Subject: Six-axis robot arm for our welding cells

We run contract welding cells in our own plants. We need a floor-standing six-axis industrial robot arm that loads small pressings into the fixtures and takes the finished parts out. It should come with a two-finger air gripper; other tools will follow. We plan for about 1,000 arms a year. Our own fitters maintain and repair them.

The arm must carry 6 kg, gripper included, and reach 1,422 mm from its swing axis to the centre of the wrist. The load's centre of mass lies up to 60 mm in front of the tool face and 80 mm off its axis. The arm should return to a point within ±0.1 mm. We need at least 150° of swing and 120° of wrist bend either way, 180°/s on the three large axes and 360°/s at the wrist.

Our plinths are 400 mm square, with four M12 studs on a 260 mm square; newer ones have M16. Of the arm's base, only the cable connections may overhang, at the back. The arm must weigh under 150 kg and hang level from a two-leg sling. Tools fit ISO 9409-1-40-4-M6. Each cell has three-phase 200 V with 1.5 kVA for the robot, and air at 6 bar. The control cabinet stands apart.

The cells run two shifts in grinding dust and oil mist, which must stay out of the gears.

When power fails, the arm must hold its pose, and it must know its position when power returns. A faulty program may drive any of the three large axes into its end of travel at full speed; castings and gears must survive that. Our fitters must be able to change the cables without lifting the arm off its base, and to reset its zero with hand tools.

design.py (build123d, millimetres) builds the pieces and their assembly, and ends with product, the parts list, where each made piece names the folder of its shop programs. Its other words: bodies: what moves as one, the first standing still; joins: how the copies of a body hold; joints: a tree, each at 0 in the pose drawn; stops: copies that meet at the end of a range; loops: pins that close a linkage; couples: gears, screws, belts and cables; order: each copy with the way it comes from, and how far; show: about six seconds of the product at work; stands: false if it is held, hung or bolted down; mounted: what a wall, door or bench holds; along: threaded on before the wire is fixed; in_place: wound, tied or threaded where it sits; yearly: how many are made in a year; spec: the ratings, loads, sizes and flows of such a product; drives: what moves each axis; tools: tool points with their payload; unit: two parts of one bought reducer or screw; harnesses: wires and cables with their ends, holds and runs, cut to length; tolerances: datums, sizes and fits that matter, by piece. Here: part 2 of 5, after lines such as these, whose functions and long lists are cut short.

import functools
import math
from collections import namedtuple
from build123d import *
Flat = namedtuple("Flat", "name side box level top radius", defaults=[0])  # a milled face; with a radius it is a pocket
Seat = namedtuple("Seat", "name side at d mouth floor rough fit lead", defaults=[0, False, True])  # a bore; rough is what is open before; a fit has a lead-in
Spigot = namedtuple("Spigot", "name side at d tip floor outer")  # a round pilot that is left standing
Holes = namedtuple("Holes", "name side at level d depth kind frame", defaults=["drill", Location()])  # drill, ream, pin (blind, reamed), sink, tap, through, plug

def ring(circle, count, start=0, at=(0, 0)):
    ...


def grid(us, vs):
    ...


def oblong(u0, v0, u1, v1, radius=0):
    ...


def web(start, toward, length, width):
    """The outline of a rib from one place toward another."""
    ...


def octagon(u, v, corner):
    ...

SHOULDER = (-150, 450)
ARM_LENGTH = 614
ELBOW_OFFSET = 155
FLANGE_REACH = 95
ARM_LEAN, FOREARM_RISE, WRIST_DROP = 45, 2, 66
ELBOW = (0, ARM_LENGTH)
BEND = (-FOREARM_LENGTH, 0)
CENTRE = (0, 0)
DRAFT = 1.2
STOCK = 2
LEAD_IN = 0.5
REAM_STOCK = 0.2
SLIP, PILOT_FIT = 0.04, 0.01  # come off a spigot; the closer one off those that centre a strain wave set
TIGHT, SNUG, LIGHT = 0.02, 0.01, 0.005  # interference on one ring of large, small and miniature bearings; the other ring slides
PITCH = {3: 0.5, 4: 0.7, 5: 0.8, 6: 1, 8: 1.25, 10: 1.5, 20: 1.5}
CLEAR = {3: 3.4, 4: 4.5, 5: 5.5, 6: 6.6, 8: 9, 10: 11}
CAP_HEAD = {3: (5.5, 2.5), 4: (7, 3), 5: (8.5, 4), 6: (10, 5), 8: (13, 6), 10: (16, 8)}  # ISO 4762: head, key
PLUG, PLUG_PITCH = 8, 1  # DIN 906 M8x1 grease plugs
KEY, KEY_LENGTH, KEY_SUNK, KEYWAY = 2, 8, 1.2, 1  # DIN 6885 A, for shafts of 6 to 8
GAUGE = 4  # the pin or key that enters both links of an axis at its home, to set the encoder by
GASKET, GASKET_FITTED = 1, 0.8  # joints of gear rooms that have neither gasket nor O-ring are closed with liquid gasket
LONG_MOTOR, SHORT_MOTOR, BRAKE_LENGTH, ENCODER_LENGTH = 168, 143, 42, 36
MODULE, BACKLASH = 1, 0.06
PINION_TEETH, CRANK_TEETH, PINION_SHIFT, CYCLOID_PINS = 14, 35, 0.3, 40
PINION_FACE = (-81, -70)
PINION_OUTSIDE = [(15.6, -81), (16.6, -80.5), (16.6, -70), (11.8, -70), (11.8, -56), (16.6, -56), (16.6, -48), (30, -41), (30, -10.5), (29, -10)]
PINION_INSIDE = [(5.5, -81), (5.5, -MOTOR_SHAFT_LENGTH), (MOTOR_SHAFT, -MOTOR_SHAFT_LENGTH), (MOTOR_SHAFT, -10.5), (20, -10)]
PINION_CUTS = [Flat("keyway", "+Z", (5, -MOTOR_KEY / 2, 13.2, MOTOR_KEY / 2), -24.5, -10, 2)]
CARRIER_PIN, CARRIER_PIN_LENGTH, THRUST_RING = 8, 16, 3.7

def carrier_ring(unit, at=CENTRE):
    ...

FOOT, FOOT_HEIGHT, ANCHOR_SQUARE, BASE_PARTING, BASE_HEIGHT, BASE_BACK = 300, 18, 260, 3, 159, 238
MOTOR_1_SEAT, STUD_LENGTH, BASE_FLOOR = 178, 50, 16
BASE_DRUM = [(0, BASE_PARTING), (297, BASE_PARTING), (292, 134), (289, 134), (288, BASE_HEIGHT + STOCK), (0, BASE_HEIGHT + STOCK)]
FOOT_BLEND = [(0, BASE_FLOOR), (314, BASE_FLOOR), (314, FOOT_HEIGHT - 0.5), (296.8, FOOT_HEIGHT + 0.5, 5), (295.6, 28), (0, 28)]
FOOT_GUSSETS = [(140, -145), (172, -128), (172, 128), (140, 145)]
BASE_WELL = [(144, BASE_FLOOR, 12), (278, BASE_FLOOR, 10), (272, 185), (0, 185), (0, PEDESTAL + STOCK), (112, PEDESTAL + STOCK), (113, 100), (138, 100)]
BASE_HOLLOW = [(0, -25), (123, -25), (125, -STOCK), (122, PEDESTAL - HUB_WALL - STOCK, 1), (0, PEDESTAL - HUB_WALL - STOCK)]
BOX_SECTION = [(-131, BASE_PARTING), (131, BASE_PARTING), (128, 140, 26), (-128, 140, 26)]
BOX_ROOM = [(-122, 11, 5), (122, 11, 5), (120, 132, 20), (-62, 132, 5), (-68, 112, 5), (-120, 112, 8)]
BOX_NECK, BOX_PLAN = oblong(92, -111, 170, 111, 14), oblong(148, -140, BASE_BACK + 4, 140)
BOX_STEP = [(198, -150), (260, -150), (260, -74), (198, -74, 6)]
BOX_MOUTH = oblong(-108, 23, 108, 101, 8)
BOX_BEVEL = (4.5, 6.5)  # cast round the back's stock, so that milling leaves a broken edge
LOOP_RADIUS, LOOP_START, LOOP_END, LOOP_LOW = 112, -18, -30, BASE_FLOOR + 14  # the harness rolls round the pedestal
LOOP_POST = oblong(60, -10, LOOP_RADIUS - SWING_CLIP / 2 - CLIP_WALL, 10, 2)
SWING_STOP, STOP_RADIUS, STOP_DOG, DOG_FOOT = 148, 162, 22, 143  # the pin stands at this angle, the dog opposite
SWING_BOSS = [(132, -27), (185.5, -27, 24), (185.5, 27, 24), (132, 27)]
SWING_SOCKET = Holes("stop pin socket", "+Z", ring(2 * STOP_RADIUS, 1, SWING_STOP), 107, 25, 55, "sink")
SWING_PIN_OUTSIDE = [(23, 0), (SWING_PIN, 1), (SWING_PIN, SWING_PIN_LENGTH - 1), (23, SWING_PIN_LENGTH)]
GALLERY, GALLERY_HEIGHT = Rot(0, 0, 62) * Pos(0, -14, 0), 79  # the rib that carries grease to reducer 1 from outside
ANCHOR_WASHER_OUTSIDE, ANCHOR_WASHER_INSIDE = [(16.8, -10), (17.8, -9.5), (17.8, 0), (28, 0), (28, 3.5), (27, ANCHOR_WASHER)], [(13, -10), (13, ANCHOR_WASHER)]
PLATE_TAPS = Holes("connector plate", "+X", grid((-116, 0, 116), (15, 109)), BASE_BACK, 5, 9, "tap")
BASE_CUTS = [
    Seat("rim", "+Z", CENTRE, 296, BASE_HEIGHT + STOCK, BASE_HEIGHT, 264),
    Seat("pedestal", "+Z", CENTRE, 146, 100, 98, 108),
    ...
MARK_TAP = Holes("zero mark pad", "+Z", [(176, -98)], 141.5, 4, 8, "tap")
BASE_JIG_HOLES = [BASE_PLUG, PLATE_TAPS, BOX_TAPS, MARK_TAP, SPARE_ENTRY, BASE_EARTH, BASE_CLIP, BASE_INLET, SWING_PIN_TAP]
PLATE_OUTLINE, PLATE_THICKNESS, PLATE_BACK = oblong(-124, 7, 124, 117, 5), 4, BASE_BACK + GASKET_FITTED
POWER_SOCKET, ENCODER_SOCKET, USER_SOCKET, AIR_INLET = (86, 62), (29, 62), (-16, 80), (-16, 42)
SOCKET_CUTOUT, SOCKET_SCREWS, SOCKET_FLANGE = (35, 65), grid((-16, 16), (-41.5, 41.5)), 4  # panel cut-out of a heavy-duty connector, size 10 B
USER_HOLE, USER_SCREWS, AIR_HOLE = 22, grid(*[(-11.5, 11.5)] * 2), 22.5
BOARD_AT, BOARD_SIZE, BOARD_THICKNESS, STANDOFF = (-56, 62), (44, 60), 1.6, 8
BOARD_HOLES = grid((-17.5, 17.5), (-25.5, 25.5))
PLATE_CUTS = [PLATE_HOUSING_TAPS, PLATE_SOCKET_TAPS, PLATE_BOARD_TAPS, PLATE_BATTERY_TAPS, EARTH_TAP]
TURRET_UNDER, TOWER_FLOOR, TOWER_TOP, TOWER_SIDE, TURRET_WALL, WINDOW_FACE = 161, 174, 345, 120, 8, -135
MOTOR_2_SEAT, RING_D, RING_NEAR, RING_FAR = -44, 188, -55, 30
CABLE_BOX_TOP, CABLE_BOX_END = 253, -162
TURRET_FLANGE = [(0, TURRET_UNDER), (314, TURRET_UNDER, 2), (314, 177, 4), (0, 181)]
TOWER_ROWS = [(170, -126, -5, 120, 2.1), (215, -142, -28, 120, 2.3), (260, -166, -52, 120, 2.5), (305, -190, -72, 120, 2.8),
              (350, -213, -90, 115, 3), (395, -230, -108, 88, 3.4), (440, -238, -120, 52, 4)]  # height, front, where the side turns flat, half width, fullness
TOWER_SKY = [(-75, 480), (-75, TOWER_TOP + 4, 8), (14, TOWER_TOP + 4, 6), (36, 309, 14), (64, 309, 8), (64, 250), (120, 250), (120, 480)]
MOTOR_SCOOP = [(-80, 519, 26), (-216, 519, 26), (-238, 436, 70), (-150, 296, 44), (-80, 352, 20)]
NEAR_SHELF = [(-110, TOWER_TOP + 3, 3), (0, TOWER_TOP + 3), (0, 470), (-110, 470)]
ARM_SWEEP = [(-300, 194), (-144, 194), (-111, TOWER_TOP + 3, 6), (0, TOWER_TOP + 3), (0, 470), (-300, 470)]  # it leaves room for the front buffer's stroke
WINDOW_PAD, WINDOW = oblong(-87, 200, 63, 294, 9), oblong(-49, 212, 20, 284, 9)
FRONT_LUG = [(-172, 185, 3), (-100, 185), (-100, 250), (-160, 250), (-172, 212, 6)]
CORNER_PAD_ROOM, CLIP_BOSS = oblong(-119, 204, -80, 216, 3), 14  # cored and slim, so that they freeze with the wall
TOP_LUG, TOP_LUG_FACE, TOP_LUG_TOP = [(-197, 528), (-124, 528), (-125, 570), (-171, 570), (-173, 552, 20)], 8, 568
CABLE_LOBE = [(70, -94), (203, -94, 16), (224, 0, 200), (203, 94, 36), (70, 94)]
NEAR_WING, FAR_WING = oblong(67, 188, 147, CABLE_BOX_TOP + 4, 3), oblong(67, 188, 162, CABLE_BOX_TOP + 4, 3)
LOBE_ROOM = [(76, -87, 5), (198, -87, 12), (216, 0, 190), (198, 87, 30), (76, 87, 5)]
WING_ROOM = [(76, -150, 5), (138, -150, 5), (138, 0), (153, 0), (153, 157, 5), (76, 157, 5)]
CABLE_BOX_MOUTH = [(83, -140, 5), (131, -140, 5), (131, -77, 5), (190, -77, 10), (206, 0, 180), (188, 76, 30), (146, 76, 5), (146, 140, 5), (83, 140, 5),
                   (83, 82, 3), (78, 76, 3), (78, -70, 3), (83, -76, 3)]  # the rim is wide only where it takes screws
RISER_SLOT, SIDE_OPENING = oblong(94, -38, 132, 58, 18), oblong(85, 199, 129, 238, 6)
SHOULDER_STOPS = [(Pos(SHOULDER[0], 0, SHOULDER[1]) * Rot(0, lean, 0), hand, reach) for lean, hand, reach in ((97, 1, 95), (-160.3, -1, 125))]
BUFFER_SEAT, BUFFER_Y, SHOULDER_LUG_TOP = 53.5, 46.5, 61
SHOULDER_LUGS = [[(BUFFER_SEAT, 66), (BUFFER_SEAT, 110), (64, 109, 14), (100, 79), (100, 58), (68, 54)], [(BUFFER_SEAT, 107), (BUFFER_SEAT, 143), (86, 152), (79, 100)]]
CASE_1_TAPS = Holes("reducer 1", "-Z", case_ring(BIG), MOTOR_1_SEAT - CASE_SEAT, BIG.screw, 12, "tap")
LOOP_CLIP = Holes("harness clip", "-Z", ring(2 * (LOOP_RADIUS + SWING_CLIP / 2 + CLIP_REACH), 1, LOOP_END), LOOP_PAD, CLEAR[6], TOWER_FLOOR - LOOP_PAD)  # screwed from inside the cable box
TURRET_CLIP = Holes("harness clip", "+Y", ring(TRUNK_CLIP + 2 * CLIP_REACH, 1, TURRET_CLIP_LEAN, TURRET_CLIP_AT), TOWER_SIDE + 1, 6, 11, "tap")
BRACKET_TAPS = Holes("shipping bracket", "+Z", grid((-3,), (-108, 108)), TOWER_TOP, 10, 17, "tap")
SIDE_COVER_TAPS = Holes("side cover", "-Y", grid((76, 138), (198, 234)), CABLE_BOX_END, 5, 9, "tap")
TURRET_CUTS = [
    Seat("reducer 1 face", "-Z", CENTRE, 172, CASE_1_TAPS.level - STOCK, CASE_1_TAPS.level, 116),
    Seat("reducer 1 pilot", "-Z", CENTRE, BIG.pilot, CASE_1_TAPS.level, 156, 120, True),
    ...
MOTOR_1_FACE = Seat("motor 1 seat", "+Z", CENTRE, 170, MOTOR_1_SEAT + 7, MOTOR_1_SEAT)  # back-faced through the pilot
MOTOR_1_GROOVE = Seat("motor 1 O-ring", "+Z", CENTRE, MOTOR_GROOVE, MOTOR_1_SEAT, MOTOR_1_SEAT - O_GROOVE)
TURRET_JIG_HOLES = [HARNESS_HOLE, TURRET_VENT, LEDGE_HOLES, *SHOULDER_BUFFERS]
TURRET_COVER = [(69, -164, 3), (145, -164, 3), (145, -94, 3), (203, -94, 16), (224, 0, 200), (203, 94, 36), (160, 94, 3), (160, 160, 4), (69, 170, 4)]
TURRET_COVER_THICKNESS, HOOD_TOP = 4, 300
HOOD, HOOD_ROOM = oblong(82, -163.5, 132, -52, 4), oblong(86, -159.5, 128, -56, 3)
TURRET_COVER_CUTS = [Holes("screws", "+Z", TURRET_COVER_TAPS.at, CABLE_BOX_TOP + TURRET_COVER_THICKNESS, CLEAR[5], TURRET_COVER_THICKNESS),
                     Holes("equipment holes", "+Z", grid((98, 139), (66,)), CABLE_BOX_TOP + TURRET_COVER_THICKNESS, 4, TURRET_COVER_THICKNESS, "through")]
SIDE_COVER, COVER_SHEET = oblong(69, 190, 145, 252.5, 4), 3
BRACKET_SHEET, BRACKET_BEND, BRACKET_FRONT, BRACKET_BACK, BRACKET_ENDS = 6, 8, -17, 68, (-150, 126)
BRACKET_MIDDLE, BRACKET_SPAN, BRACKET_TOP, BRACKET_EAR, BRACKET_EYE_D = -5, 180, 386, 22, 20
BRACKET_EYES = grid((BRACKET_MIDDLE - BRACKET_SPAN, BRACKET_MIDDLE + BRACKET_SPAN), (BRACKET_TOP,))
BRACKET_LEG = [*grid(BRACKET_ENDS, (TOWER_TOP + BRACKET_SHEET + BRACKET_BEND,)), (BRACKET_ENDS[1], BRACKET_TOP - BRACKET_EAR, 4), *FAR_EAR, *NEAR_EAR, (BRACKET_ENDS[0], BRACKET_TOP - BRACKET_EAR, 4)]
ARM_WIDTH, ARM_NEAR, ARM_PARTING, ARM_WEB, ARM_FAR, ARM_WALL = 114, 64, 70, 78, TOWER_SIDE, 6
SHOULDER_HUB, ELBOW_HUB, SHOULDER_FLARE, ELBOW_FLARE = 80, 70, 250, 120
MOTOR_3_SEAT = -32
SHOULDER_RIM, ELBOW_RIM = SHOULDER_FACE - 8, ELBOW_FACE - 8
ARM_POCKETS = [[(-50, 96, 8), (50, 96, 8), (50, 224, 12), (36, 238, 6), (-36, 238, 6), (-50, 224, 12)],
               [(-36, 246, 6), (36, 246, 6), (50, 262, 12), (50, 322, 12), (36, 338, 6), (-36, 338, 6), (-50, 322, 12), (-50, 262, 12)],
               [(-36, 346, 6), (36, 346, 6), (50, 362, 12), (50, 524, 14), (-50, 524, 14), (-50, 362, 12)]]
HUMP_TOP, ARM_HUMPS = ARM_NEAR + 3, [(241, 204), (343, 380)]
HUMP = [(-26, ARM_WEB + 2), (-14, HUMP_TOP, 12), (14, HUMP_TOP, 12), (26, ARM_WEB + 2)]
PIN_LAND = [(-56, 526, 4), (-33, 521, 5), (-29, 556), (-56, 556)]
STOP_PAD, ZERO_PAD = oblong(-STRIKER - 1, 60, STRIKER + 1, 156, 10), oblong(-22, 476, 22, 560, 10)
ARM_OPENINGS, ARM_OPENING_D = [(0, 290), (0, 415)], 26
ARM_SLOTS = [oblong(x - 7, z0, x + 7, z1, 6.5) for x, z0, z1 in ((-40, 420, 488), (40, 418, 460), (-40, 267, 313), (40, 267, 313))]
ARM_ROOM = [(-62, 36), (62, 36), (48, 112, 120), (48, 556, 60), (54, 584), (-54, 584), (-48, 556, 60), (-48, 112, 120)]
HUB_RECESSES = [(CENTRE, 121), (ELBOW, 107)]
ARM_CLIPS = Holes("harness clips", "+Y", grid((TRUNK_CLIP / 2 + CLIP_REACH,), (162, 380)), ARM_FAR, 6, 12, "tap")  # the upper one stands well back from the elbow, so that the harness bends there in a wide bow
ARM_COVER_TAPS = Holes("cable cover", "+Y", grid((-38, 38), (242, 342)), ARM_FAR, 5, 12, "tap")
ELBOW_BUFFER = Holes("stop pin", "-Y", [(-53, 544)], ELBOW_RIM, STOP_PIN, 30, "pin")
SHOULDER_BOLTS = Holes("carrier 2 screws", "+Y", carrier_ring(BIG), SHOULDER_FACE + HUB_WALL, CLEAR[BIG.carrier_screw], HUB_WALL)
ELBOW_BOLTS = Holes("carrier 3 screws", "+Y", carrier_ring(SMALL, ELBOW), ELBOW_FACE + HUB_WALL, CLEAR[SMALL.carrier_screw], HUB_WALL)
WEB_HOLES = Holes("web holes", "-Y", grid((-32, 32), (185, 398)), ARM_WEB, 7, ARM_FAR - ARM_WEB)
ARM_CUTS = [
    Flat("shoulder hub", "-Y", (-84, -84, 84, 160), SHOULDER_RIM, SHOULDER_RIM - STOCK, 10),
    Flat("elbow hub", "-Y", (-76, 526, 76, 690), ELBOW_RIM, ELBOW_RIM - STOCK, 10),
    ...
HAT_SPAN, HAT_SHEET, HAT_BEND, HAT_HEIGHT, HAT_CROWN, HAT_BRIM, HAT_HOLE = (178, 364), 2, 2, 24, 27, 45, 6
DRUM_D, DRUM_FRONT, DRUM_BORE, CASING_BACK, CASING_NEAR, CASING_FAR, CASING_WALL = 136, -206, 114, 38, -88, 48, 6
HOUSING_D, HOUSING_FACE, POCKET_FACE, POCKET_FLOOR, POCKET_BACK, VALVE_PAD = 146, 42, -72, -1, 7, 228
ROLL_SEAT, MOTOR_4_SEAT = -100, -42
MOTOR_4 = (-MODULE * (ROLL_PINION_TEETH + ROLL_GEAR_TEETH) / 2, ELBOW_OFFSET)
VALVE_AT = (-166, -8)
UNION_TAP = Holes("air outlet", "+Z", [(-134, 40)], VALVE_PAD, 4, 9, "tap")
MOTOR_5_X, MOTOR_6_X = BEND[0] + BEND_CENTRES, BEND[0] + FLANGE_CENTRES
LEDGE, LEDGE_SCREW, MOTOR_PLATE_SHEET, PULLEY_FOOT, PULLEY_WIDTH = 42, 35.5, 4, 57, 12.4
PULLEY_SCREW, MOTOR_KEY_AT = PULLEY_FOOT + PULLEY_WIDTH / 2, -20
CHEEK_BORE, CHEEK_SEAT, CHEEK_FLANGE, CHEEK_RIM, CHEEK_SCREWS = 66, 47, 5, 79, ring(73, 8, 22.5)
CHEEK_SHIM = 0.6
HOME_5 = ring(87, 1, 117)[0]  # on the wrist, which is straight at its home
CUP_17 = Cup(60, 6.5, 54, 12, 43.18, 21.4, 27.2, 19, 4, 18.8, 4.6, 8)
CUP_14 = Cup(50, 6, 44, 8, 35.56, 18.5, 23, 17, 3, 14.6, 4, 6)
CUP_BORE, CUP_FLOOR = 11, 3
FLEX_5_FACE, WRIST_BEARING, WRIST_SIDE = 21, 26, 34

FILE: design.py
SPLINE_5_SEAT = FLEX_5_FACE + CUP_17.depth
CAP_SEAT, CAP_FACE, CAP_WEB = SPLINE_5_SEAT + CUP_17.width, CHEEK_SEAT + CHEEK_FLANGE, 54.2
TRUNNION = [(49, WRIST_BEARING), (50 - LIGHT, 26.5), (50 - LIGHT, 33), (54, 33), (54, 35), (65, 35), (CHEEK_BORE - PILOT_FIT, 35.5)]
CARRIER_OUTSIDE, CHEEK_OUTSIDE = [[*TRUNNION, (CHEEK_BORE - PILOT_FIT, seat), (CHEEK_RIM, seat), (CHEEK_RIM, 51.5), (78, CAP_FACE), *hub]
                                  for seat, hub in ((CHEEK_SEAT, []), (CHEEK_SEAT + CHEEK_SHIM, [(36, CAP_FACE), (36, 54.5), (35, 55)]))]
CARRIER_INSIDE = [(45, WRIST_BEARING), (45, SPLINE_5_SEAT), (CUP_17.outer, SPLINE_5_SEAT), (CUP_17.outer, 51.5), (61, CAP_FACE)]
CHEEK_INSIDE = [(25, WRIST_BEARING), (24, 26.5), (24, 33), (21, 33), (21, 49), (24, 49), (24, 54.5), (25, 55)]
CHEEK_CUTS = [Holes("screws", "+Z", CHEEK_SCREWS, CAP_FACE, CLEAR[3], CHEEK_FLANGE), Holes("jacking holes", "+Z", ring(73, 2, 90), CAP_FACE, 3, CHEEK_FLANGE, "through")]
SPLINE_5_TAPS = Holes("circular spline", "+Z", ring(CUP_17.circle, CUP_17.screws), SPLINE_5_SEAT, 3, 5, "tap")
CARRIER_CUTS = [*CHEEK_CUTS, SPLINE_5_TAPS]
# The flanged bearing in the input cap alone locates the wave shaft, and takes the wave generator's thrust both ways; the shaft floats in its nose bearing.
WAVE_BEARING, WAVE_BEARING_END, WAVE_BEARING_FLANGE, NOSE_BEARING, NOSE_FLOAT = 49.5, 54.5, (18, 1.1), 27, 0.6
RETAINING_RING, RING_GROOVE, CAP_TOP = (16.4, 18.8, 0.5), (18.8, WAVE_BEARING_END, WAVE_BEARING_END + 0.6), 56.3
INPUT_CAP_OUTSIDE = [(59, CAP_SEAT), (CUP_17.outer - PILOT_FIT, 49.4), (CUP_17.outer - PILOT_FIT, CAP_FACE), (48, CAP_FACE), (48, CAP_WEB), (26, CAP_WEB), (24, CAP_TOP)]
INPUT_CAP_INSIDE = [(46, CAP_SEAT), (46, 50), (16, 50), *grid((16, 18.1), (WAVE_BEARING_END - WAVE_BEARING_FLANGE[1],)), (18.1, 56), (18.7, CAP_TOP)]
CAP_VENT = Holes("grease outlet 5", "-Z", ring(41.5, 1, 195), 50, 4, CAP_WEB - 50, "through")
INPUT_CAP_CUTS = [Holes("screws", "-Z", SPLINE_5_TAPS.at, CAP_SEAT, CLEAR[3], CAP_FACE - CAP_SEAT), CAP_VENT]
CLAMP_RING_OUTSIDE = [(10, 18.5), (CUP_BORE - PILOT_FIT, 19), (CUP_BORE - PILOT_FIT, 24), (27, 24), (27, 26), (11.6, 26), (11.6, 31)]
CLAMP_RING_INSIDE = [(7.5, 18.5), (7.5, NOSE_BEARING), (9 - SNUG, NOSE_BEARING), (9 - SNUG, 30.7), (9.6, 31)]
CLAMP_RING_CUTS = [Holes("screws", "+Z", ring(CUP_17.boss_circle, 6), 26, CLEAR[CUP_17.boss_screw], 2)]
SHAFT_FLAT, MITRE_TEETH, MITRE_BACK, MITRE_SCREW, MITRE_KEY = 0.5, 20, 21, 17, 16
FLEX_PIN, FLEX_PIN_LENGTH = 3, 10
WAVE_SHAFT = [(3.4, 26.2), (4 - LIGHT, 26.5), *grid((4 - LIGHT, 5.2), (NOSE_BEARING + 4 + NOSE_FLOAT,)), (8, 33.6), (8, CAP_SEAT), (10, CAP_SEAT), (10, WAVE_BEARING),
              (8 + LIGHT, WAVE_BEARING), (8 + LIGHT, WAVE_BEARING_END), (8, 56), (8, 68.5), (7, 69)]
CROSS_SHAFT = [(7, 9), (8, 9.5), (8, MITRE_BACK + 1), (15, MITRE_BACK + 1), (15, 27), (12 + SNUG, 27), (12 + SNUG, 54.5), (11, 55), (8, 55), (8, 68.5), (7, 69)]
BEVEL_SHAFT = [(7, 9), (8, 9.5), (8, MITRE_BACK + 1), (11, MITRE_BACK + 1), (12 + SNUG, 22.5), (12 + SNUG, 34), (15, 34), (15, 38), (6, 38), (6, 47.5), (5, 48)]
WAVE_5_SCREW, WAVE_6_SCREW, WAVE_KEY = SPLINE_5_SEAT - CUP_17.hub_length / 2, 40.5, 43


def keyseat(d, at):
    return Flat("keyseat", "+Y", (-KEY / 2, at - KEY_LENGTH / 2, KEY / 2, at + KEY_LENGTH / 2), d / 2 - KEY_SUNK, d / 2, KEY / 2)


def hub_seat(d, screw_at, key_at):
    """The key carries a hub's torque; the set screw on its flat holds it along the shaft."""
    return [Flat("set screw flat", "+X", (-6, screw_at - 2.25, 6, screw_at + 2.25), d / 2 - SHAFT_FLAT, d / 2, 2), keyseat(d, key_at)]


WAVE_SHAFT_CUTS = hub_seat(8, WAVE_5_SCREW, WAVE_KEY) + hub_seat(8, PULLEY_SCREW, PULLEY_SCREW)
CROSS_SHAFT_CUTS = hub_seat(8, MITRE_SCREW, MITRE_KEY) + hub_seat(8, PULLEY_SCREW, PULLEY_SCREW)
BEVEL_SHAFT_CUTS = hub_seat(8, MITRE_SCREW, MITRE_KEY) + hub_seat(6, WAVE_6_SCREW, WAVE_KEY)

# ---- Wrist: z runs from the wrist centre to the flange
HEAD, HEAD_START, HEAD_BORE, CAP_START, HEAD_END = octagon(37, WRIST_SIDE, 11), 56, 58, 80, 85
WRIST_RADIUS, HEAD_SCREWS = 37.7, grid((-26, 26), (-23, 23))
WRIST_OUTLINE = [(-WRIST_RADIUS, -WRIST_RADIUS, WRIST_RADIUS), (WRIST_RADIUS, -WRIST_RADIUS, WRIST_RADIUS), (WRIST_RADIUS, HEAD_START + 3), (-WRIST_RADIUS, HEAD_START + 3)]
SPLINE_6_SEAT = 48
FLEX_6_FACE = SPLINE_6_SEAT + CUP_14.depth
FLANGE_BEARING, CLAMP_GAP = 69, 0.15  # cap and disc stand off by the gap, so that their screws clamp the bearing's rings
HOUSING_TOP, JOURNAL_END, HOME_6 = CAP_START - CLAMP_GAP, 76, ring(51, 1, 202.5)
RING_RELIEF, SEAL_TRACK, SEAL_SEAT = 47, 35, 80.5
HEAD_NECK, NECK_END = octagon(36.5, WRIST_SIDE - 0.5, 10.7), HEAD_START + 5
HEAD_TAPS = Holes("flange housing", "+Z", HEAD_SCREWS, HEAD_START, 4, 12, "tap")
RETAINER_TAPS = Holes("retainer", "+Z", ring(34, 3, 30), 34, 3, 7, "tap")
FLEX_5_TAPS = Holes("flexspline", "-Y", ring(CUP_17.boss_circle, 6), -FLEX_5_FACE, CUP_17.boss_screw, 9, "through")
FLEX_5_PINS = Holes("flexspline pins", "-Y", ring(21.5, 2, 90), -FLEX_5_FACE, FLEX_PIN, FLEX_PIN_LENGTH - CUP_FLOOR, "pin")
WRIST_PLUGS = [Holes("grease inlets: reducer 6 with the way for its key, mitre gears, reducer 5", "+X", [(0, WAVE_6_SCREW), (3, 0), (-19, 0)], 37, PLUG, 11, "plug"),
               Holes("grease outlets: reducer 6, mitre gears", "-X", [(0, WAVE_6_SCREW), (3, 0)], -37, PLUG, 11, "plug")]
WRIST_CUTS = [
    Flat("head face", "+Z", (-42, -36, 42, 36), HEAD_START, HEAD_START + 3),
    Seat("housing pilot", "+Z", CENTRE, HEAD_BORE, HEAD_START, RETAINER_TAPS.level, 0, True),
    Seat("bevel shaft bearings", "+Z", CENTRE, 24, RETAINER_TAPS.level, MITRE_BACK + 1, 0, True),
    Seat("gear way", "+Z", CENTRE, 22, MITRE_BACK + 1, 14),
    HEAD_TAPS, RETAINER_TAPS,
    *[cut for side, way in (("-Y", -1), ("+Y", 1)) for cut in (
        Seat("bend bearing", side, CENTRE, 65 - TIGHT, way * WRIST_SIDE, way * WRIST_BEARING, 0, True),
        Seat("inner ring relief", side, CENTRE, 61, way * WRIST_BEARING, way * (WRIST_BEARING - 1)))],
    Seat("flexspline face", "-Y", CENTRE, 46, 1 - WRIST_BEARING, -FLEX_5_FACE),
    Seat("flexspline pilot", "-Y", CENTRE, CUP_BORE, -FLEX_5_FACE, -18, 0, True),
    FLEX_5_TAPS, FLEX_5_PINS, Holes("home 5", "-Y", [HOME_5], -WRIST_SIDE, GAUGE, 5, "pin"),
    Seat("gear way", "+Y", CENTRE, 24, WRIST_BEARING - 1, 17),
    *[Holes("plug spot faces", plugs.side, plugs.at, math.copysign(38, plugs.level), 12, 1, "sink") for plugs in WRIST_PLUGS],
    Holes("grease way 5", "+X", WRIST_PLUGS[0].at[2:], WRIST_PLUGS[0].level, PLUG - PLUG_PITCH, 20, "sink"), *WRIST_PLUGS]
RETAINER_OUTER, RETAINER_BORE, RETAINER_SHEET = 44, 20, 2
SPLINE_6_TAPS = Holes("circular spline", "-Z", ring(CUP_14.circle, CUP_14.screws, 180 / CUP_14.screws), SPLINE_6_SEAT, 3, 7, "tap")
FLANGE_HOUSING_CUTS = [
    Seat("flange bearing", "+Z", CENTRE, 55 - SNUG, HOUSING_TOP, FLANGE_BEARING, 0, True),
    Seat("inner ring relief", "+Z", CENTRE, RING_RELIEF, FLANGE_BEARING, FLANGE_BEARING - 1),
    Seat("cup room", "+Z", CENTRE, 38, FLANGE_BEARING - 1, 47),
    Holes("screws", "+Z", HEAD_SCREWS, HOUSING_TOP, CLEAR[4], HOUSING_TOP - HEAD_START),
    Spigot("spigot", "-Z", CENTRE, HEAD_BORE - PILOT_FIT, 45, HEAD_START, 100),
    Seat("circular spline", "-Z", CENTRE, CUP_14.outer, 45, SPLINE_6_SEAT, 0, True),
    SPLINE_6_TAPS]
HEAD_SCREW_FACE = HEAD_END - 3.5
FLANGE_CAP_CUTS = [
    Seat("seal", "+Z", CENTRE, 42, HEAD_END, SEAL_SEAT, 0, True),
    Seat("seal shoulder", "+Z", CENTRE, 39, SEAL_SEAT, 78.5),
    Holes("screw heads", "+Z", HEAD_SCREWS, HEAD_END, 8, HEAD_END - HEAD_SCREW_FACE, "sink"),
    Holes("screws", "+Z", HEAD_SCREWS, HEAD_SCREW_FACE, CLEAR[4], HEAD_SCREW_FACE - CAP_START),
    Holes("home 6", "+Z", HOME_6, HEAD_END, GAUGE, 2.5, "pin"),
    Spigot("spigot", "-Z", CENTRE, 55 - SLIP, 79, CAP_START, 100),
    Seat("inner ring relief", "-Z", CENTRE, RING_RELIEF, 79, 79.3, 39)]
FLANGE_OUTSIDE = [(29.4, JOURNAL_END), (30 - LIGHT, JOURNAL_END + 0.3), (30 - LIGHT, 79), (33, 79), (SEAL_TRACK, 80.8), (SEAL_TRACK, 83),  # the taper opens the seal's lip
                  (33, 83), (33, 86), (49, 86), (50, 86.5), (50, 94.5), (49, FLANGE_REACH)]
FLANGE_INSIDE = [(0, JOURNAL_END), (0, 89), (25, 89), (25, 94.5), (26, FLANGE_REACH)]  # ISO 9409-1-40-4-M6
TOOL_TAPS = Holes("tool screws", "+Z", ring(40, 4), FLANGE_REACH, 6, 9, "through")
TOOL_PIN = Holes("tool pin", "+Z", ring(40, 1, 45), FLANGE_REACH, 6, 9, "ream")
FLEX_6_TAPS = Holes("flexspline", "-Z", ring(CUP_14.boss_circle, 6), JOURNAL_END, 3, 8, "tap")
FLEX_6_PINS, FLANGE_PIN_LENGTH = Holes("flexspline pins", "-Z", ring(18, 2, 90), JOURNAL_END, FLEX_PIN, 6, "pin"), 18
FLANGE_CUTS = [TOOL_TAPS, TOOL_PIN, FLEX_6_TAPS, FLEX_6_PINS, Seat("home 6", "+Z", HOME_6[0], GAUGE, FLANGE_REACH, 85.5)]
# The disc's hub fills the bearing's bore up to the tool flange, so that the flexspline's seat stays flat under its screws
DISC_TOP = JOURNAL_END - CLAMP_GAP
DISC_OUTSIDE = [(10, 64), (CUP_BORE - PILOT_FIT, 64.5), (CUP_BORE - PILOT_FIT, FLEX_6_FACE), (35, FLEX_6_FACE), (36, 67), (36, FLANGE_BEARING), (30 - LIGHT, FLANGE_BEARING), (30 - LIGHT, DISC_TOP - LEAD_IN), (29, DISC_TOP)]
DISC_CUTS = [Holes("screws", "-Z", FLEX_6_TAPS.at, FLEX_6_FACE, CLEAR[3], DISC_TOP - FLEX_6_FACE), Holes("pins", "-Z", FLEX_6_PINS.at, FLEX_6_FACE, FLEX_PIN, DISC_TOP - FLEX_6_FACE, "ream")]
WASHER_OUTER, WASHER_BORE, WASHER_SHEET = 24, 9, 1.5

# ---- Gripper, on the wrist's z
ADAPTER_FACE, GRIPPER_FOOT, GRIPPER_HEAD, FINGER_PIVOT, FINGER_SPREAD, FINGER_OPEN = 100, 107, 158, 207, 7, 11
ADAPTER_OUTSIDE = [(24, 92), (25 - SLIP, 92.5), (25 - SLIP, FLANGE_REACH), (57, FLANGE_REACH), (57, 99.5), (56, ADAPTER_FACE), (28, ADAPTER_FACE), (28, GRIPPER_FOOT)]
GRIPPER_SCREWS = Holes("gripper screw heads", "-Z", grid((-7, 7), (0,)), 92, 8, 6, "sink")
ADAPTER_BOLTS = Holes("tool screws", "-Z", TOOL_TAPS.at[1::2], FLANGE_REACH, CLEAR[6], ADAPTER_FACE - FLANGE_REACH)
ADAPTER_CUTS = [GRIPPER_SCREWS, Holes("gripper screws", "-Z", GRIPPER_SCREWS.at, 98, CLEAR[4], 9), ADAPTER_BOLTS, Holes("tool pin", "-Z", TOOL_PIN.at, FLANGE_REACH, 6.1, 4, "sink"),
                *[Flat("side", "-Z", (x, -32, x + 20, 32), ADAPTER_FACE + 0.5, FLANGE_REACH, 8) for x in (-41.5, 21.5)]]
GRIPPER_PORTS = Holes("ports", "+X", [(0, 117), (0, 143)], 16.5, 5, 5)
G18, G18_PITCH, G38, G38_PITCH = 9.728, 0.907, 16.662, 1.337
VALVE_WIDTH, VALVE_HEIGHT, VALVE_OUTLETS, VALVE_EXHAUSTS = 28, 20, (-9.5, 9.5), (-14.5, 14.5)
FITTING_MOUTH, ELBOW_MOUTH, THROTTLE_MOUTH, COIL_LEAD, UNION_MOUTH, UNION_INLET = 12, (17, 0, 16), (15, 0, 6), (54, 20, 2), 38, (22, -9, 9)
GRIPPER_STROKE, TIE_X, TIE_TOP = 1.3, -438, 53

# ---- Frames
WORLD = Location()
ARM = Pos(SHOULDER[0], 0, SHOULDER[1]) * Rot(0, ARM_LEAN, 0)
CASING = ARM * Pos(0, 0, ARM_LENGTH) * Rot(0, FOREARM_RISE - ARM_LEAN, 0)
FOREARM = CASING * Pos(0, 0, ELBOW_OFFSET)
TO_NEAR, TO_FAR = Rot(90, 0, 0), Rot(-90, 0, 0)
ROLL_AXIS = FOREARM * Plane.YZ.location
WRIST = FOREARM * Pos(BEND[0], 0, 0) * Rot(0, -90 - WRIST_DROP, 0)
NEAR_CHEEK, FAR_CHEEK = FOREARM * Pos(BEND[0], 0, 0) * TO_NEAR, FOREARM * Pos(BEND[0], 0, 0) * TO_FAR
DRIVES = [Pos(0, 0, MOTOR_1_SEAT) * Rot(0, 0, 180), Pos(SHOULDER[0], MOTOR_2_SEAT, SHOULDER[1]) * TO_NEAR, CASING * Pos(0, MOTOR_3_SEAT, 0) * TO_NEAR * Rot(0, 0, -90)]
CARRIERS = [Pos(0, 0, MOTOR_1_SEAT), ARM * Pos(0, MOTOR_2_SEAT, 0) * TO_NEAR, ARM * Pos(0, MOTOR_3_SEAT, ARM_LENGTH) * TO_NEAR]
MOTOR_ENDS = [drive * Pos(0, 0, length) for drive, length in zip(DRIVES, (SHORT_MOTOR, LONG_MOTOR, SHORT_MOTOR))]
FLAT_MOTORS = [ROLL_AXIS * Pos(MOTOR_4[0], 0, MOTOR_4_SEAT) * Rot(0, 0, -90), FOREARM * Pos(MOTOR_5_X, -LEDGE, 0) * TO_FAR, FOREARM * Pos(MOTOR_6_X, LEDGE, 0) * TO_NEAR * Rot(0, 0, 180)]
FLIP = Rot(180, 0, 0)
REDUCER_4 = ROLL_AXIS * Pos(0, 0, ROLL_SEAT) * FLIP
REDUCER_6 = WRIST * Pos(0, 0, SPLINE_6_SEAT) * FLIP
VALVE = CASING * Pos(*VALVE_AT, VALVE_PAD + VALVE_HEIGHT / 2)
UNION = CASING * Pos(*UNION_TAP.at[0], VALVE_PAD)
UNION_BRANCH = Pos(6, -9, 22) * Rot(0, 57, 0)
BOARD = Plane((PLATE_BACK - STANDOFF, *BOARD_AT), x_dir=(0, -1, 0), z_dir=(-1, 0, 0)).location


# ======== Features that the pieces share
def spot(axis, level, at):
    return Vector({"X": (level, at[0], at[1]), "Y": (at[0], level, at[1]), "Z": (at[0], at[1], level)}[axis[-1]])


def way_of(side):
    return spot(side, -1 if side[0] == "-" else 1, CENTRE)


def sketch(corners, axis="Z", level=0, inset=0):
    """The face inside an outline with rounded corners, set in by inset."""
    points = [Vector(c[0], c[1]) for c in corners]
    hand = math.copysign(1, sum(a.cross(b).Z for a, b in zip(points, points[1:] + points[:1])))
    turns = []
    for k, corner in enumerate(corners):
        come, go = (points[k] - points[k - 1]).normalized(), (points[(k + 1) % len(points)] - points[k]).normalized()
        angle = math.atan2(come.cross(go).Z, come.dot(go))
        tip = points[k] + Vector(-come.Y - go.Y, come.X + go.X) * (hand * inset / (1 + come.dot(go)))
        if len(corner) > 2 and corner[2]:
            radius = max(corner[2] - inset * math.copysign(1, angle * hand), 0.5)
            reach = radius * math.tan(abs(angle) / 2)
            turn = [tip - come * reach, tip + (go - come).normalized() * (math.hypot(radius, reach) - radius), tip + go * reach]
        else:
            turn = [tip]
        turns.append([spot(axis, level, (p.X, p.Y)) for p in turn])
    edges = []
    for turn, following in zip(turns, turns[1:] + turns[:1]):
        if len(turn) == 3:
            edges.append(Edge.make_three_point_arc(*turn))
        if (following[0] - turn[-1]).length > 1e-6:
            edges.append(Edge.make_line(turn[-1], following[0]))
    return Face(Wire(edges))


def pad(corners, axis, start, end, mode=Mode.ADD):
    """An outline extruded along an axis."""
    return extrude(sketch(corners, axis, start), abs(end - start), dir=spot(axis, end - start, CENTRE).normalized(), mode=mode)


def drafted(corners, axis, *levels, draft=DRAFT, edge=0, mode=Mode.ADD):
    """An outline that tapers from the first level to the others, with rounded ends; a negative draft widens it."""
    slope = math.tan(math.radians(draft))
    with BuildPart(mode=Mode.PRIVATE) as body:
        loft([sketch(corners, axis, level, slope * abs(level - levels[0])) for level in sorted(levels)], ruled=True)
        if edge:
            ends = [e for e in body.edges() for level in levels[1:] if all(abs((e @ t).dot(way_of(axis)) - level) < 1e-4 for t in (0, 0.5, 1))]
            fillet(ends, edge)
    return add(body.part, mode=mode)


def turned(profile, axis="Z", at=CENTRE, mode=Mode.ADD):
    """A profile of (diameter, height) revolved about an axis."""
    frame = Plane(spot(axis, 0, at), x_dir=(0, 1, 0) if axis == "X" else (1, 0, 0), z_dir=way_of(axis))
    half = sketch([(p[0] / 2, *p[1:]) for p in profile], "Y").moved(frame.location)
    return revolve(half, Axis(frame.origin, frame.z_dir), mode=mode)


def rod(d, axis, start, end, at=CENTRE, draft=0, mode=Mode.ADD):
    """A cylinder, or with draft a cone that narrows toward its end."""
    return turned([(0, start), (d, start), (d - 2 * abs(end - start) * math.tan(math.radians(draft)), end), (0, end)], axis, at, mode)


def blend(radius):
    """Rounds the seam where the last feature grows out of the piece in hand."""
    fillet(edges(Select.NEW), radius)


def pitch_of(holes):
    return PLUG_PITCH if holes.kind == "plug" else PITCH[holes.d]


def drill_depth(holes):
    return holes.depth + (2.5 * pitch_of(holes) if holes.kind == "tap" else 1 if holes.kind == "pin" else 0)


def thread_depth(holes):
    return PLUG + 2 if holes.kind == "plug" else holes.depth


def machine(cuts):
    """Cuts faces, bores and holes out of the piece in hand."""
    for cut in cuts:
        axis, up = cut.side[1], 1 if cut.side[0] == "+" else -1
        if isinstance(cut, Flat):
            pad(oblong(*cut.box, cut.radius), axis, cut.level, cut.top + up, Mode.SUBTRACT)
        elif isinstance(cut, Seat):
            lead = LEAD_IN * (cut.fit and cut.lead)
            mouth = [(cut.d, cut.mouth - up * lead), (cut.d + 2 * lead, cut.mouth)] if lead else []
            turned([(0, cut.floor), (cut.d, cut.floor), *mouth, (cut.d + 2 * lead, cut.mouth + up), (0, cut.mouth + up)], axis, cut.at, Mode.SUBTRACT)
        elif isinstance(cut, Spigot):
            turned([(cut.d, cut.floor), (cut.outer, cut.floor), (cut.outer, cut.tip), (cut.d - 2 * LEAD_IN, cut.tip), (cut.d, cut.tip - up * LEAD_IN)], axis, cut.at, Mode.SUBTRACT)
        else:
            steps = [(0, 0), (cut.d, 0), (cut.d, thread_depth(cut))]
            if cut.kind in ("tap", "plug", "pin"):
                drill = cut.d - (REAM_STOCK if cut.kind == "pin" else pitch_of(cut))
                steps += [(drill, thread_depth(cut)), (drill, drill_depth(cut))]
            profile = [(d, cut.level - up * deep) for d, deep in [*steps, (0, drill_depth(cut))]]
            add([turned(profile, axis, at, Mode.PRIVATE).moved(cut.frame) for at in cut.at], mode=Mode.SUBTRACT)


def bores(d, axis, start, end, places):
    add([rod(d, axis, start, end, at, mode=Mode.PRIVATE) for at in places], mode=Mode.SUBTRACT)


def keyway(d, start, end, turn=0):
    """Cuts a hub's keyway, toward +y unless it is turned."""
    add(pad(oblong(-KEY / 2, 0, KEY / 2, d / 2 + KEYWAY), "Z", start, end, Mode.PRIVATE).rotate(Axis.Z, turn), mode=Mode.SUBTRACT)


def gear_flank(teeth, shift=0):
    """Points (radius, half angle of the tooth) up a 20 degree involute flank."""
    pitch, pressure = MODULE * teeth / 2, math.radians(20)
    base, root, tip = pitch * math.cos(pressure), pitch + MODULE * (shift - 1.25), pitch + MODULE * (shift + 1)
    half = (math.pi / 2 + 2 * shift * math.tan(pressure) - BACKLASH / MODULE) / teeth + math.tan(pressure) - pressure
    radii = [root + (tip - root) * k / 4 for k in range(5)]
    return [(r, half - math.tan(math.acos(min(base / r, 1))) + math.acos(min(base / r, 1))) for r in radii]


def gear_gaps(teeth, start, end, shift=0):
    """Cuts the gaps of a spur gear; a tooth stands on +x."""
    flank = [(r, math.pi / teeth - half) for r, half in gear_flank(teeth, shift)]
    left, right = [[Vector(r * math.cos(a), hand * r * math.sin(a), start) for r, a in flank] for hand in (1, -1)]
    beyond = Vector(flank[-1][0] + 1, 0, start)
    gap = Face(Wire([Edge.make_spline(left), Edge.make_line(left[-1], beyond), Edge.make_line(beyond, right[-1]), Edge.make_spline(right[::-1]), Edge.make_line(right[0], left[0])]))
    extrude([gap.rotate(Axis.Z, 360 * (k + 0.5) / teeth) for k in range(teeth)], end - start, dir=(0, 0, 1), mode=Mode.SUBTRACT)


def lathe_profile(outside, inside=()):
    return [*outside, *(inside[::-1] or [(0, outside[-1][1]), (0, outside[0][1])])]


# ======== Base
@functools.cache
def base_skin():
    with BuildPart() as box:
        pad(BOX_SECTION, "X", 140, BASE_BACK + 5)
        chamfer(box.faces().sort_by(Axis.X)[-1].edges().sort_by(Axis.Z)[1:], *BOX_BEVEL, reference=box.faces().sort_by(Axis.X)[-1])
        drafted(BOX_PLAN, "Z", BASE_PARTING, 145, mode=Mode.INTERSECT)
        drafted(BOX_STEP, "Z", 120, 145, draft=-5, mode=Mode.SUBTRACT)
    with BuildPart() as boss:
        drafted(SWING_BOSS, "Z", BASE_PARTING, SWING_SOCKET.level, edge=2)
    with BuildPart() as collar:
        turned(FOOT_BLEND)
        drafted(oblong(-FOOT / 2, -FOOT / 2, FOOT / 2, FOOT / 2), "Z", BASE_FLOOR - 1, 30, draft=12, mode=Mode.INTERSECT)
    with BuildPart() as skin:
        turned(BASE_DRUM)
        drafted(BOX_NECK, "Z", BASE_PARTING, 122, edge=10)
        blend(6)
        add(boss.part.rotate(Axis.Z, SWING_STOP))
        blend(4)
        drafted(oblong(-FOOT / 2, -FOOT / 2, FOOT / 2, FOOT / 2, 16), "Z", BASE_PARTING, -STOCK, FOOT_HEIGHT, edge=1.9)
        add(collar.part)
        drafted(FOOT_GUSSETS, "Z", BASE_PARTING, FOOT_HEIGHT)
        add(box.part)
        rod(34, "Z", 118, 125, (217, -100), 8)
        blend(1.5)
        drafted(oblong(168, -105, 192, -83, 3), "Z", 130, MARK_TAP.level, draft=5)
    return skin.part


@functools.cache
def base_cores():
    with BuildPart() as post:
        pad(LOOP_POST, "Z", 5, LOOP_LOW + 26)
    with BuildPart() as gallery:
        drafted(oblong(55, -8.5, 150, 8.5), "Z", 5, GALLERY_HEIGHT + 8, edge=4)
    with BuildPart() as well:
        turned(BASE_WELL)
        pad(BOX_ROOM, "X", 159, BASE_BACK - 14)
        pad(oblong(-101, BASE_FLOOR, 101, 112, 6), "X", 102, 162)
        pad(BOX_MOUTH, "X", 200, BASE_BACK + 30)
        add([post.part.rotate(Axis.Z, LOOP_START), gallery.part.moved(GALLERY)], mode=Mode.SUBTRACT)
    with BuildPart() as hollow:
        turned(BASE_HOLLOW)
    return [well.part, hollow.part]


def make_base():
    with BuildPart() as base:
        add(base_skin())
        add(base_cores(), mode=Mode.SUBTRACT)
        machine(BASE_CUTS + BASE_JIG_HOLES)
    return base.part


def make_connector_plate():
    with BuildPart() as plate:
        pad(PLATE_OUTLINE, "X", PLATE_BACK, PLATE_BACK + PLATE_THICKNESS)
        with BuildSketch(Plane.YZ.offset(PLATE_BACK)):
            with Locations(POWER_SOCKET, ENCODER_SOCKET):
                RectangleRounded(*SOCKET_CUTOUT, 2)
            with Locations(USER_SOCKET):
                Circle(USER_HOLE / 2)
            with Locations(AIR_INLET):
                Circle(AIR_HOLE / 2)
            with Locations(*PLATE_TAPS.at):
                Circle(CLEAR[5] / 2)
        extrude(amount=PLATE_THICKNESS, mode=Mode.SUBTRACT)
        machine(PLATE_CUTS)
    return plate.part


def make_connector_gasket():
    with BuildPart() as gasket:
        pad(PLATE_OUTLINE, "X", BASE_BACK, BASE_BACK + GASKET)
        pad(oblong(-108, 17.5, 108, 106.5, 3), "X", BASE_BACK, BASE_BACK + GASKET, Mode.SUBTRACT)
        for at in PLATE_TAPS.at:
            rod(14, "X", BASE_BACK, BASE_BACK + GASKET, at)
        bores(CLEAR[5], "X", BASE_BACK, BASE_BACK + GASKET, PLATE_TAPS.at)
    return gasket.part


def make_anchor_washer():
    with BuildPart() as washer:
        turned(lathe_profile(ANCHOR_WASHER_OUTSIDE, ANCHOR_WASHER_INSIDE))
    return washer.part


def make_swing_stop_pin():
    with BuildPart() as pin:
        turned(lathe_profile(SWING_PIN_OUTSIDE))
    return pin.part


def make_battery_board():
    with BuildPart() as board:
        with BuildSketch():
            Rectangle(*BOARD_SIZE)
            with Locations(*BOARD_HOLES):
                Circle(1.6, mode=Mode.SUBTRACT)
        extrude(amount=BOARD_THICKNESS)
    return board.part


# ======== Turret
def tower_section(height, front, flat, half, fullness, wall=0, back=72):
    """A D with a full, round nose and flat sides."""
    front, half = front + 1.15 * wall, half - wall
    nose = [(math.cos(t), math.sin(t)) for t in (math.radians(15 * k) for k in range(7))]
    nose = [(u / size, v / size) for u, v in nose for size in [(abs(u) ** fullness + v ** fullness) ** (1 / fullness)]]
    near, far = [Edge.make_spline([Vector(flat + (front - flat) * u, hand * half * v, height) for u, v in nose], [Vector(0.05, hand, 0) * (half / 4), Vector(flat - front, 0, 0) / 4],
                                  parameters=list(range(7)), scale=False) for hand in (-1, 1)]
    corners = [Vector(flat, -half, height), Vector(back, -half, height), Vector(back, half, height), Vector(flat, half, height)]
    return Face(Wire([near, *(Edge.make_line(a, b) for a, b in zip(corners, corners[1:])), far]))


def shoulder_lug(k):
    """The abutment of the shoulder's rear or front buffer."""
    frame, hand, _ = SHOULDER_STOPS[k]
    lost = BUFFER_Y * math.tan(math.radians(DRAFT))
    with BuildPart() as lug:
        drafted([(hand * (x - lost), *rest) for x, *rest in SHOULDER_LUGS[k]], "Y", 0, SHOULDER_LUG_TOP)
        rod(RING_D + 10, "Y", RING_FAR, SHOULDER_LUG_TOP, draft=-DRAFT, mode=Mode.SUBTRACT)
    return frame * lug.part

@functools.cache
def turret_skin():
    lugs = [shoulder_lug(k) for k in (0, 1)]
    with BuildPart() as dog:
        pad(oblong(147, -STOP_DOG / 2, STOP_RADIUS + 14, STOP_DOG / 2, 2), "Z", DOG_FOOT, TURRET_UNDER + 3)
    with BuildPart() as skin:
        loft([tower_section(*row) for row in TOWER_ROWS])
        drafted(FRONT_LUG, "Y", 0, -66, SHOULDER_LUG_TOP, edge=2)
        blend(4)
        drafted(WINDOW_PAD, "Y", -100, WINDOW_FACE, edge=2)
        blend(5)
        drafted(oblong(-26, 300, 30, 360, 8), "Y", 0, -TOWER_SIDE - 1, TOWER_SIDE + 1)
        drafted(TOWER_SKY, "Y", 0, -130, 130, draft=-DRAFT, mode=Mode.SUBTRACT)
        drafted(NEAR_SHELF, "Y", RING_NEAR + 1, -130, draft=-DRAFT, mode=Mode.SUBTRACT)
        drafted(ARM_SWEEP, "Y", RING_FAR - 2, 130, draft=-DRAFT, mode=Mode.SUBTRACT)
        turned([(0, RING_NEAR), (RING_D - 4, RING_NEAR, 4), (RING_D - 2, -12), (RING_D + 1, -9), (RING_D + 1.5, 0), (RING_D, RING_FAR + STOCK), (0, RING_FAR + STOCK)], "Y", SHOULDER)
        drafted(MOTOR_SCOOP, "Y", MOTOR_2_SEAT - STOCK, -130, draft=-DRAFT, mode=Mode.SUBTRACT)
        drafted(TOP_LUG, "Y", 0, RING_FAR)
        add(lugs)
        turned(TURRET_FLANGE)
        drafted(oblong(-128, 196, -80, 224, 4), "Y", 0, -98, 98, edge=1.5)
        drafted(oblong(-82, 300, -40, 338, 10), "Y", 100, TURRET_CLIP.level + STOCK)
        pad(CABLE_LOBE, "Z", TURRET_UNDER, CABLE_BOX_TOP + STOCK)
        drafted(oblong(110, TURRET_UNDER - 2, 194, 183, 4), "Y", 0, -101, 101)
        drafted(oblong(142, 171, 191, 180.5, 3), "Y", -98, -113)
        drafted(NEAR_WING, "Y", 0, CABLE_BOX_END - STOCK, draft=1)
        drafted(FAR_WING, "Y", 0, 164, draft=1)
        split(bisect_by=Plane.XY.offset(TURRET_UNDER))
        turned([(0, CASE_1_TAPS.level - STOCK), (164, CASE_1_TAPS.level - STOCK), (166, TURRET_UNDER), (0, TURRET_UNDER)])
        rod(22, "Z", TURRET_UNDER, LOOP_CLIP.level - STOCK, LOOP_CLIP.at[0], 5)
        add(dog.part.rotate(Axis.Z, SWING_STOP + 180))
    return skin.part


@functools.cache
def turret_cores():
    rear_lug = shoulder_lug(0)
    with BuildPart() as tower:
        loft([tower_section(*row, TURRET_WALL, 68) for row in TOWER_ROWS])
        pad([(-250, TOWER_FLOOR), (80, TOWER_FLOOR), (80, 362), (-76, 362), (-76, 350), (-84, 350), (-84, 386), (-250, 386)], "Y", -130, 130, Mode.INTERSECT)
        rod(RING_D - 12, "Y", -130, 130, SHOULDER, mode=Mode.SUBTRACT)
        extrude(sketch(FRONT_LUG, "Y", -57, TURRET_WALL), 110, dir=(0, 1, 0))
        extrude(sketch(MOTOR_SCOOP, "Y", MOTOR_2_SEAT + TURRET_WALL, -TURRET_WALL - 1), 100, dir=(0, -1, 0), mode=Mode.SUBTRACT)
        extrude(sketch(ARM_SWEEP[:3] + [(-84, TOWER_TOP + 3), (-84, 470), ARM_SWEEP[-1]], "Y", RING_FAR - 2 - TURRET_WALL, -TURRET_WALL - 1), 110, dir=(0, 1, 0), mode=Mode.SUBTRACT)
        add(rear_lug, mode=Mode.SUBTRACT)
        pad(CORNER_PAD_ROOM, "Y", -90, 90)
        rod(CLIP_BOSS, "Y", 102, 125, TURRET_CLIP.at[0], mode=Mode.SUBTRACT)
        for at in BRACKET_TAPS.at:
            turned([(0, 305), (26, 320), (26, 370), (0, 370)], "Z", at, Mode.SUBTRACT)
        pad(oblong(-56, 205, 27, 291, 14), "Y", -125, -92, Mode.SUBTRACT)
        rod(168, "Z", 170, MOTOR_1_SEAT + STOCK, mode=Mode.SUBTRACT)
        drafted(WINDOW, "Y", -85, WINDOW_FACE - 12)
        turned([(0, 110), (120, 110), (120, 154), (104, 154), (104, 190), (0, 190)])
        pad(LOBE_ROOM, "Z", 182, CABLE_BOX_TOP - 13)
        pad([(96, -87, 5), *LOBE_ROOM[1:4], (96, 87, 5)], "Z", TOWER_FLOOR, 190)
        pad(RISER_SLOT, "Z", 140, 190)
        pad(WING_ROOM, "Z", 197, CABLE_BOX_TOP - 13)
        pad(CABLE_BOX_MOUTH, "Z", 230, CABLE_BOX_TOP + 20)
        pad(oblong(-100, 198, 100, 236, 10), "X", 60, 80)
        drafted(SIDE_OPENING, "Y", -140, CABLE_BOX_END - 14)
    with BuildPart() as shoulder:
        turned([(0, -70), (102, -70), (104, -20), (119, -20), (120, 4), (157, 4), (157, RING_FAR + STOCK), (155, 55), (0, 55)], "Y", SHOULDER)
    return [tower.part, shoulder.part]


def make_turret():
    with BuildPart() as turret:
        add(turret_skin())
        add(turret_cores(), mode=Mode.SUBTRACT)
        machine([MOTOR_1_FACE, MOTOR_1_GROOVE, *TURRET_CUTS, *TURRET_JIG_HOLES])
    return turret.part


def turret_cover_skin():
    with BuildPart() as skin:
        drafted(TURRET_COVER, "Z", CABLE_BOX_TOP, CABLE_BOX_TOP + TURRET_COVER_THICKNESS, draft=3)
        drafted(HOOD, "Z", CABLE_BOX_TOP + 1, HOOD_TOP, edge=2.5)
        drafted(HOOD_ROOM, "Z", CABLE_BOX_TOP, HOOD_TOP - TURRET_COVER_THICKNESS, edge=1.5, mode=Mode.SUBTRACT)
    return skin.part


def make_turret_cover():
    with BuildPart() as cover:
        add(turret_cover_skin())
        machine(TURRET_COVER_CUTS)
    return cover.part


def make_turret_side_cover():
    with BuildPart() as cover:
        pad(SIDE_COVER, "Y", CABLE_BOX_END, CABLE_BOX_END - COVER_SHEET)
        bores(CLEAR[5], "Y", CABLE_BOX_END, CABLE_BOX_END - COVER_SHEET, SIDE_COVER_TAPS.at)
    return cover.part


def make_shipping_bracket():
    inner, top = BRACKET_BACK - BRACKET_SHEET, TOWER_TOP + BRACKET_SHEET
    with BuildPart() as bracket:
        pad([(BRACKET_FRONT, TOWER_TOP), (BRACKET_BACK, TOWER_TOP, BRACKET_BEND + BRACKET_SHEET), (BRACKET_BACK, top + BRACKET_BEND),
             (inner, top + BRACKET_BEND), (inner, top, BRACKET_BEND), (BRACKET_FRONT, top)], "Y", *BRACKET_ENDS)
        pad(BRACKET_LEG, "X", inner, BRACKET_BACK)
        bores(BRACKET_EYE_D, "X", inner, BRACKET_BACK, BRACKET_EYES)
        bores(CLEAR[10], "Z", TOWER_TOP, top, BRACKET_TAPS.at)
    return bracket.part


def make_input_pinion():
    with BuildPart() as pinion:
        turned(lathe_profile(PINION_OUTSIDE, PINION_INSIDE))
        machine(PINION_CUTS)
        gear_gaps(PINION_TEETH, *PINION_FACE, PINION_SHIFT)
    return pinion.part


# ======== Lower arm
def arm_outline():
    """Two round hubs, flared into a straight beam."""
    side = []
    for centre, way, hub, flare in ((0, 1, SHOULDER_HUB, SHOULDER_FLARE), (ARM_LENGTH, -1, ELBOW_HUB, ELBOW_FLARE)):
        turn = math.acos((ARM_WIDTH / 2 + flare) / (hub + flare))
        side += [(hub * math.tan(math.pi / 4 + turn / 2), centre - way * hub, hub),
                 (ARM_WIDTH / 2, centre + way * ((hub + flare) * math.sin(turn) - flare * math.tan(turn / 2)), flare)][::way]
    return side + [(-x, z, r) for x, z, r in side[::-1]]


@functools.cache
def lower_arm_skin():
    with BuildPart() as humps:
        for start, end in ARM_HUMPS:
            drafted(oblong(-30, start, 30, end), "Y", ARM_WEB + 1, ARM_NEAR, draft=6)
        pad(HUMP, "Z", 0, ARM_LENGTH, Mode.INTERSECT)
    with BuildPart() as skin:
        drafted(arm_outline(), "Y", ARM_PARTING, ARM_FAR, draft=2, edge=8)
        drafted(arm_outline(), "Y", ARM_PARTING, ARM_NEAR, draft=2, edge=2.5)
        for pocket in ARM_POCKETS:
            drafted(pocket, "Y", ARM_NEAR - 1, ARM_WEB, draft=4, edge=1.5, mode=Mode.SUBTRACT)
        add(humps.part)
        rod(2 * SHOULDER_HUB - 1, "Y", ARM_PARTING, SHOULDER_RIM - STOCK, CENTRE, 2)
        rod(2 * ELBOW_HUB - 1, "Y", ARM_PARTING, ELBOW_RIM - STOCK, ELBOW, 2)
        drafted(STOP_PAD, "Y", SHOULDER_RIM - STOCK, ARM_WEB + 1, draft=-8)
        blend(1.2)
        drafted([(-44, 60), (0, 60), (0, 96), (-24, 91, 6), (-44, 83, 4)], "Y", SHOULDER_RIM - STOCK, ARM_WEB + 1, draft=-4)
        drafted(ZERO_PAD, "Y", ELBOW_RIM + 4, ARM_WEB + 1, draft=-4)
        blend(1.2)
        drafted(PIN_LAND, "Y", ARM_WEB + 1, ARM_NEAR - 4, draft=2, edge=2)
        turned([(0, ELBOW_RIM - STOCK), (26, ELBOW_RIM - STOCK), (28, ARM_PARTING), (26, 90, 6), (0, 90)], "Y", ELBOW_BUFFER.at[0])
        drafted(web(ELBOW_BUFFER.at[0], ELBOW, 26, 20), "Y", ARM_PARTING, ELBOW_RIM - STOCK, draft=2)
        drafted(web(ELBOW_BUFFER.at[0], ELBOW, 26, 20), "Y", ARM_PARTING, ARM_WEB, draft=2)
        for (at, d), bolts in zip(HUB_RECESSES, (SHOULDER_BOLTS, ELBOW_BOLTS)):
            turned([(0, bolts.level + STOCK), (d, bolts.level + STOCK, 1.5), (d + 4, ARM_FAR + 1), (0, ARM_FAR + 1)], "Y", at, Mode.SUBTRACT)
    return skin.part


@functools.cache
def lower_arm_cores():
    with BuildPart() as room:
        drafted(ARM_ROOM, "Y", 99, ARM_WEB + ARM_WALL, ARM_FAR - ARM_WALL)
        for at, d in HUB_RECESSES:
            bores(d + 3 * ARM_WALL, "Y", ARM_WEB, ARM_FAR, [at])
        drafted(oblong(-14, 72, 14, 152, 10), "Y", 90, SHOULDER_RIM + 13, draft=4, edge=3)
        drafted(oblong(-16, 482, 16, 549, 10), "Y", 90, ELBOW_RIM + 17, draft=2, edge=3)
        for ends in ARM_HUMPS:
            drafted(oblong(-12, min(ends) + 7, 12, max(ends) - 7, 4), "Y", 90, HUMP_TOP + ARM_WALL, draft=2, edge=2)
        for x, z in ARM_COVER_TAPS.at:
            pad(oblong(min(0.8 * x, 2 * x), z - 7, max(0.8 * x, 2 * x), z + 7, 6.5), "Y", ARM_WEB, ARM_FAR, Mode.SUBTRACT)
        bores(16, "Y", 102, ARM_FAR, ARM_CLIPS.at)
        for at in ARM_OPENINGS:
            turned([(0, 66), (ARM_OPENING_D - 1, 66), (ARM_OPENING_D + 1, 99), (ARM_OPENING_D - 1, 134), (0, 134)], "Y", at)
        for slot in ARM_SLOTS:
            drafted(slot, "Y", 90, ARM_WEB - 3)
    return [room.part]


def make_lower_arm():
    with BuildPart() as arm:
        add(lower_arm_skin())
        add(lower_arm_cores(), mode=Mode.SUBTRACT)
        machine([WEB_HOLES, *ARM_CUTS])
    return arm.part


def make_thrust_ring(unit):
    """Spreads the load of a carrier's screws over the aluminium hub"""
    width = CAP_HEAD[unit.carrier_screw][0] + 2.5
    with BuildPart() as plate:
        with BuildSketch():
            Circle((unit.carrier_circle + width) / 2)
            Circle((unit.carrier_circle - width) / 2 - 4, mode=Mode.SUBTRACT)
            with Locations(*carrier_ring(unit)):
                Circle(CLEAR[unit.carrier_screw] / 2, mode=Mode.SUBTRACT)
        extrude(amount=THRUST_RING)
    return plate.part


def make_arm_cable_cover():
    low, top, wide = ARM_FAR, ARM_FAR + HAT_HEIGHT, HAT_BEND + HAT_SHEET
    half = [(HAT_CROWN, top, wide), (HAT_CROWN, low + HAT_SHEET, HAT_BEND), (HAT_BRIM, low + HAT_SHEET, 0), (HAT_BRIM, low, 0),
            (HAT_CROWN - HAT_SHEET, low, wide), (HAT_CROWN - HAT_SHEET, top - HAT_SHEET, HAT_BEND)]
    with BuildPart() as cover:
        pad(half + [(-x, y, r) for x, y, r in half[::-1]], "Z", *HAT_SPAN)
        bores(HAT_HOLE, "Y", low, top, ARM_COVER_TAPS.at)
    return cover.part


# ======== Elbow casing
def casing_section(x, near, bottom, top, corner, wall=0, far=CASING_FAR):
    slope = math.tan(math.radians(DRAFT))
    return sketch([(0, bottom), (far, bottom + slope * far, corner), (far, top - slope * far, corner), (0, top),
                   (near, top + slope * near, corner), (near, bottom - slope * near, corner)], "X", x, wall)
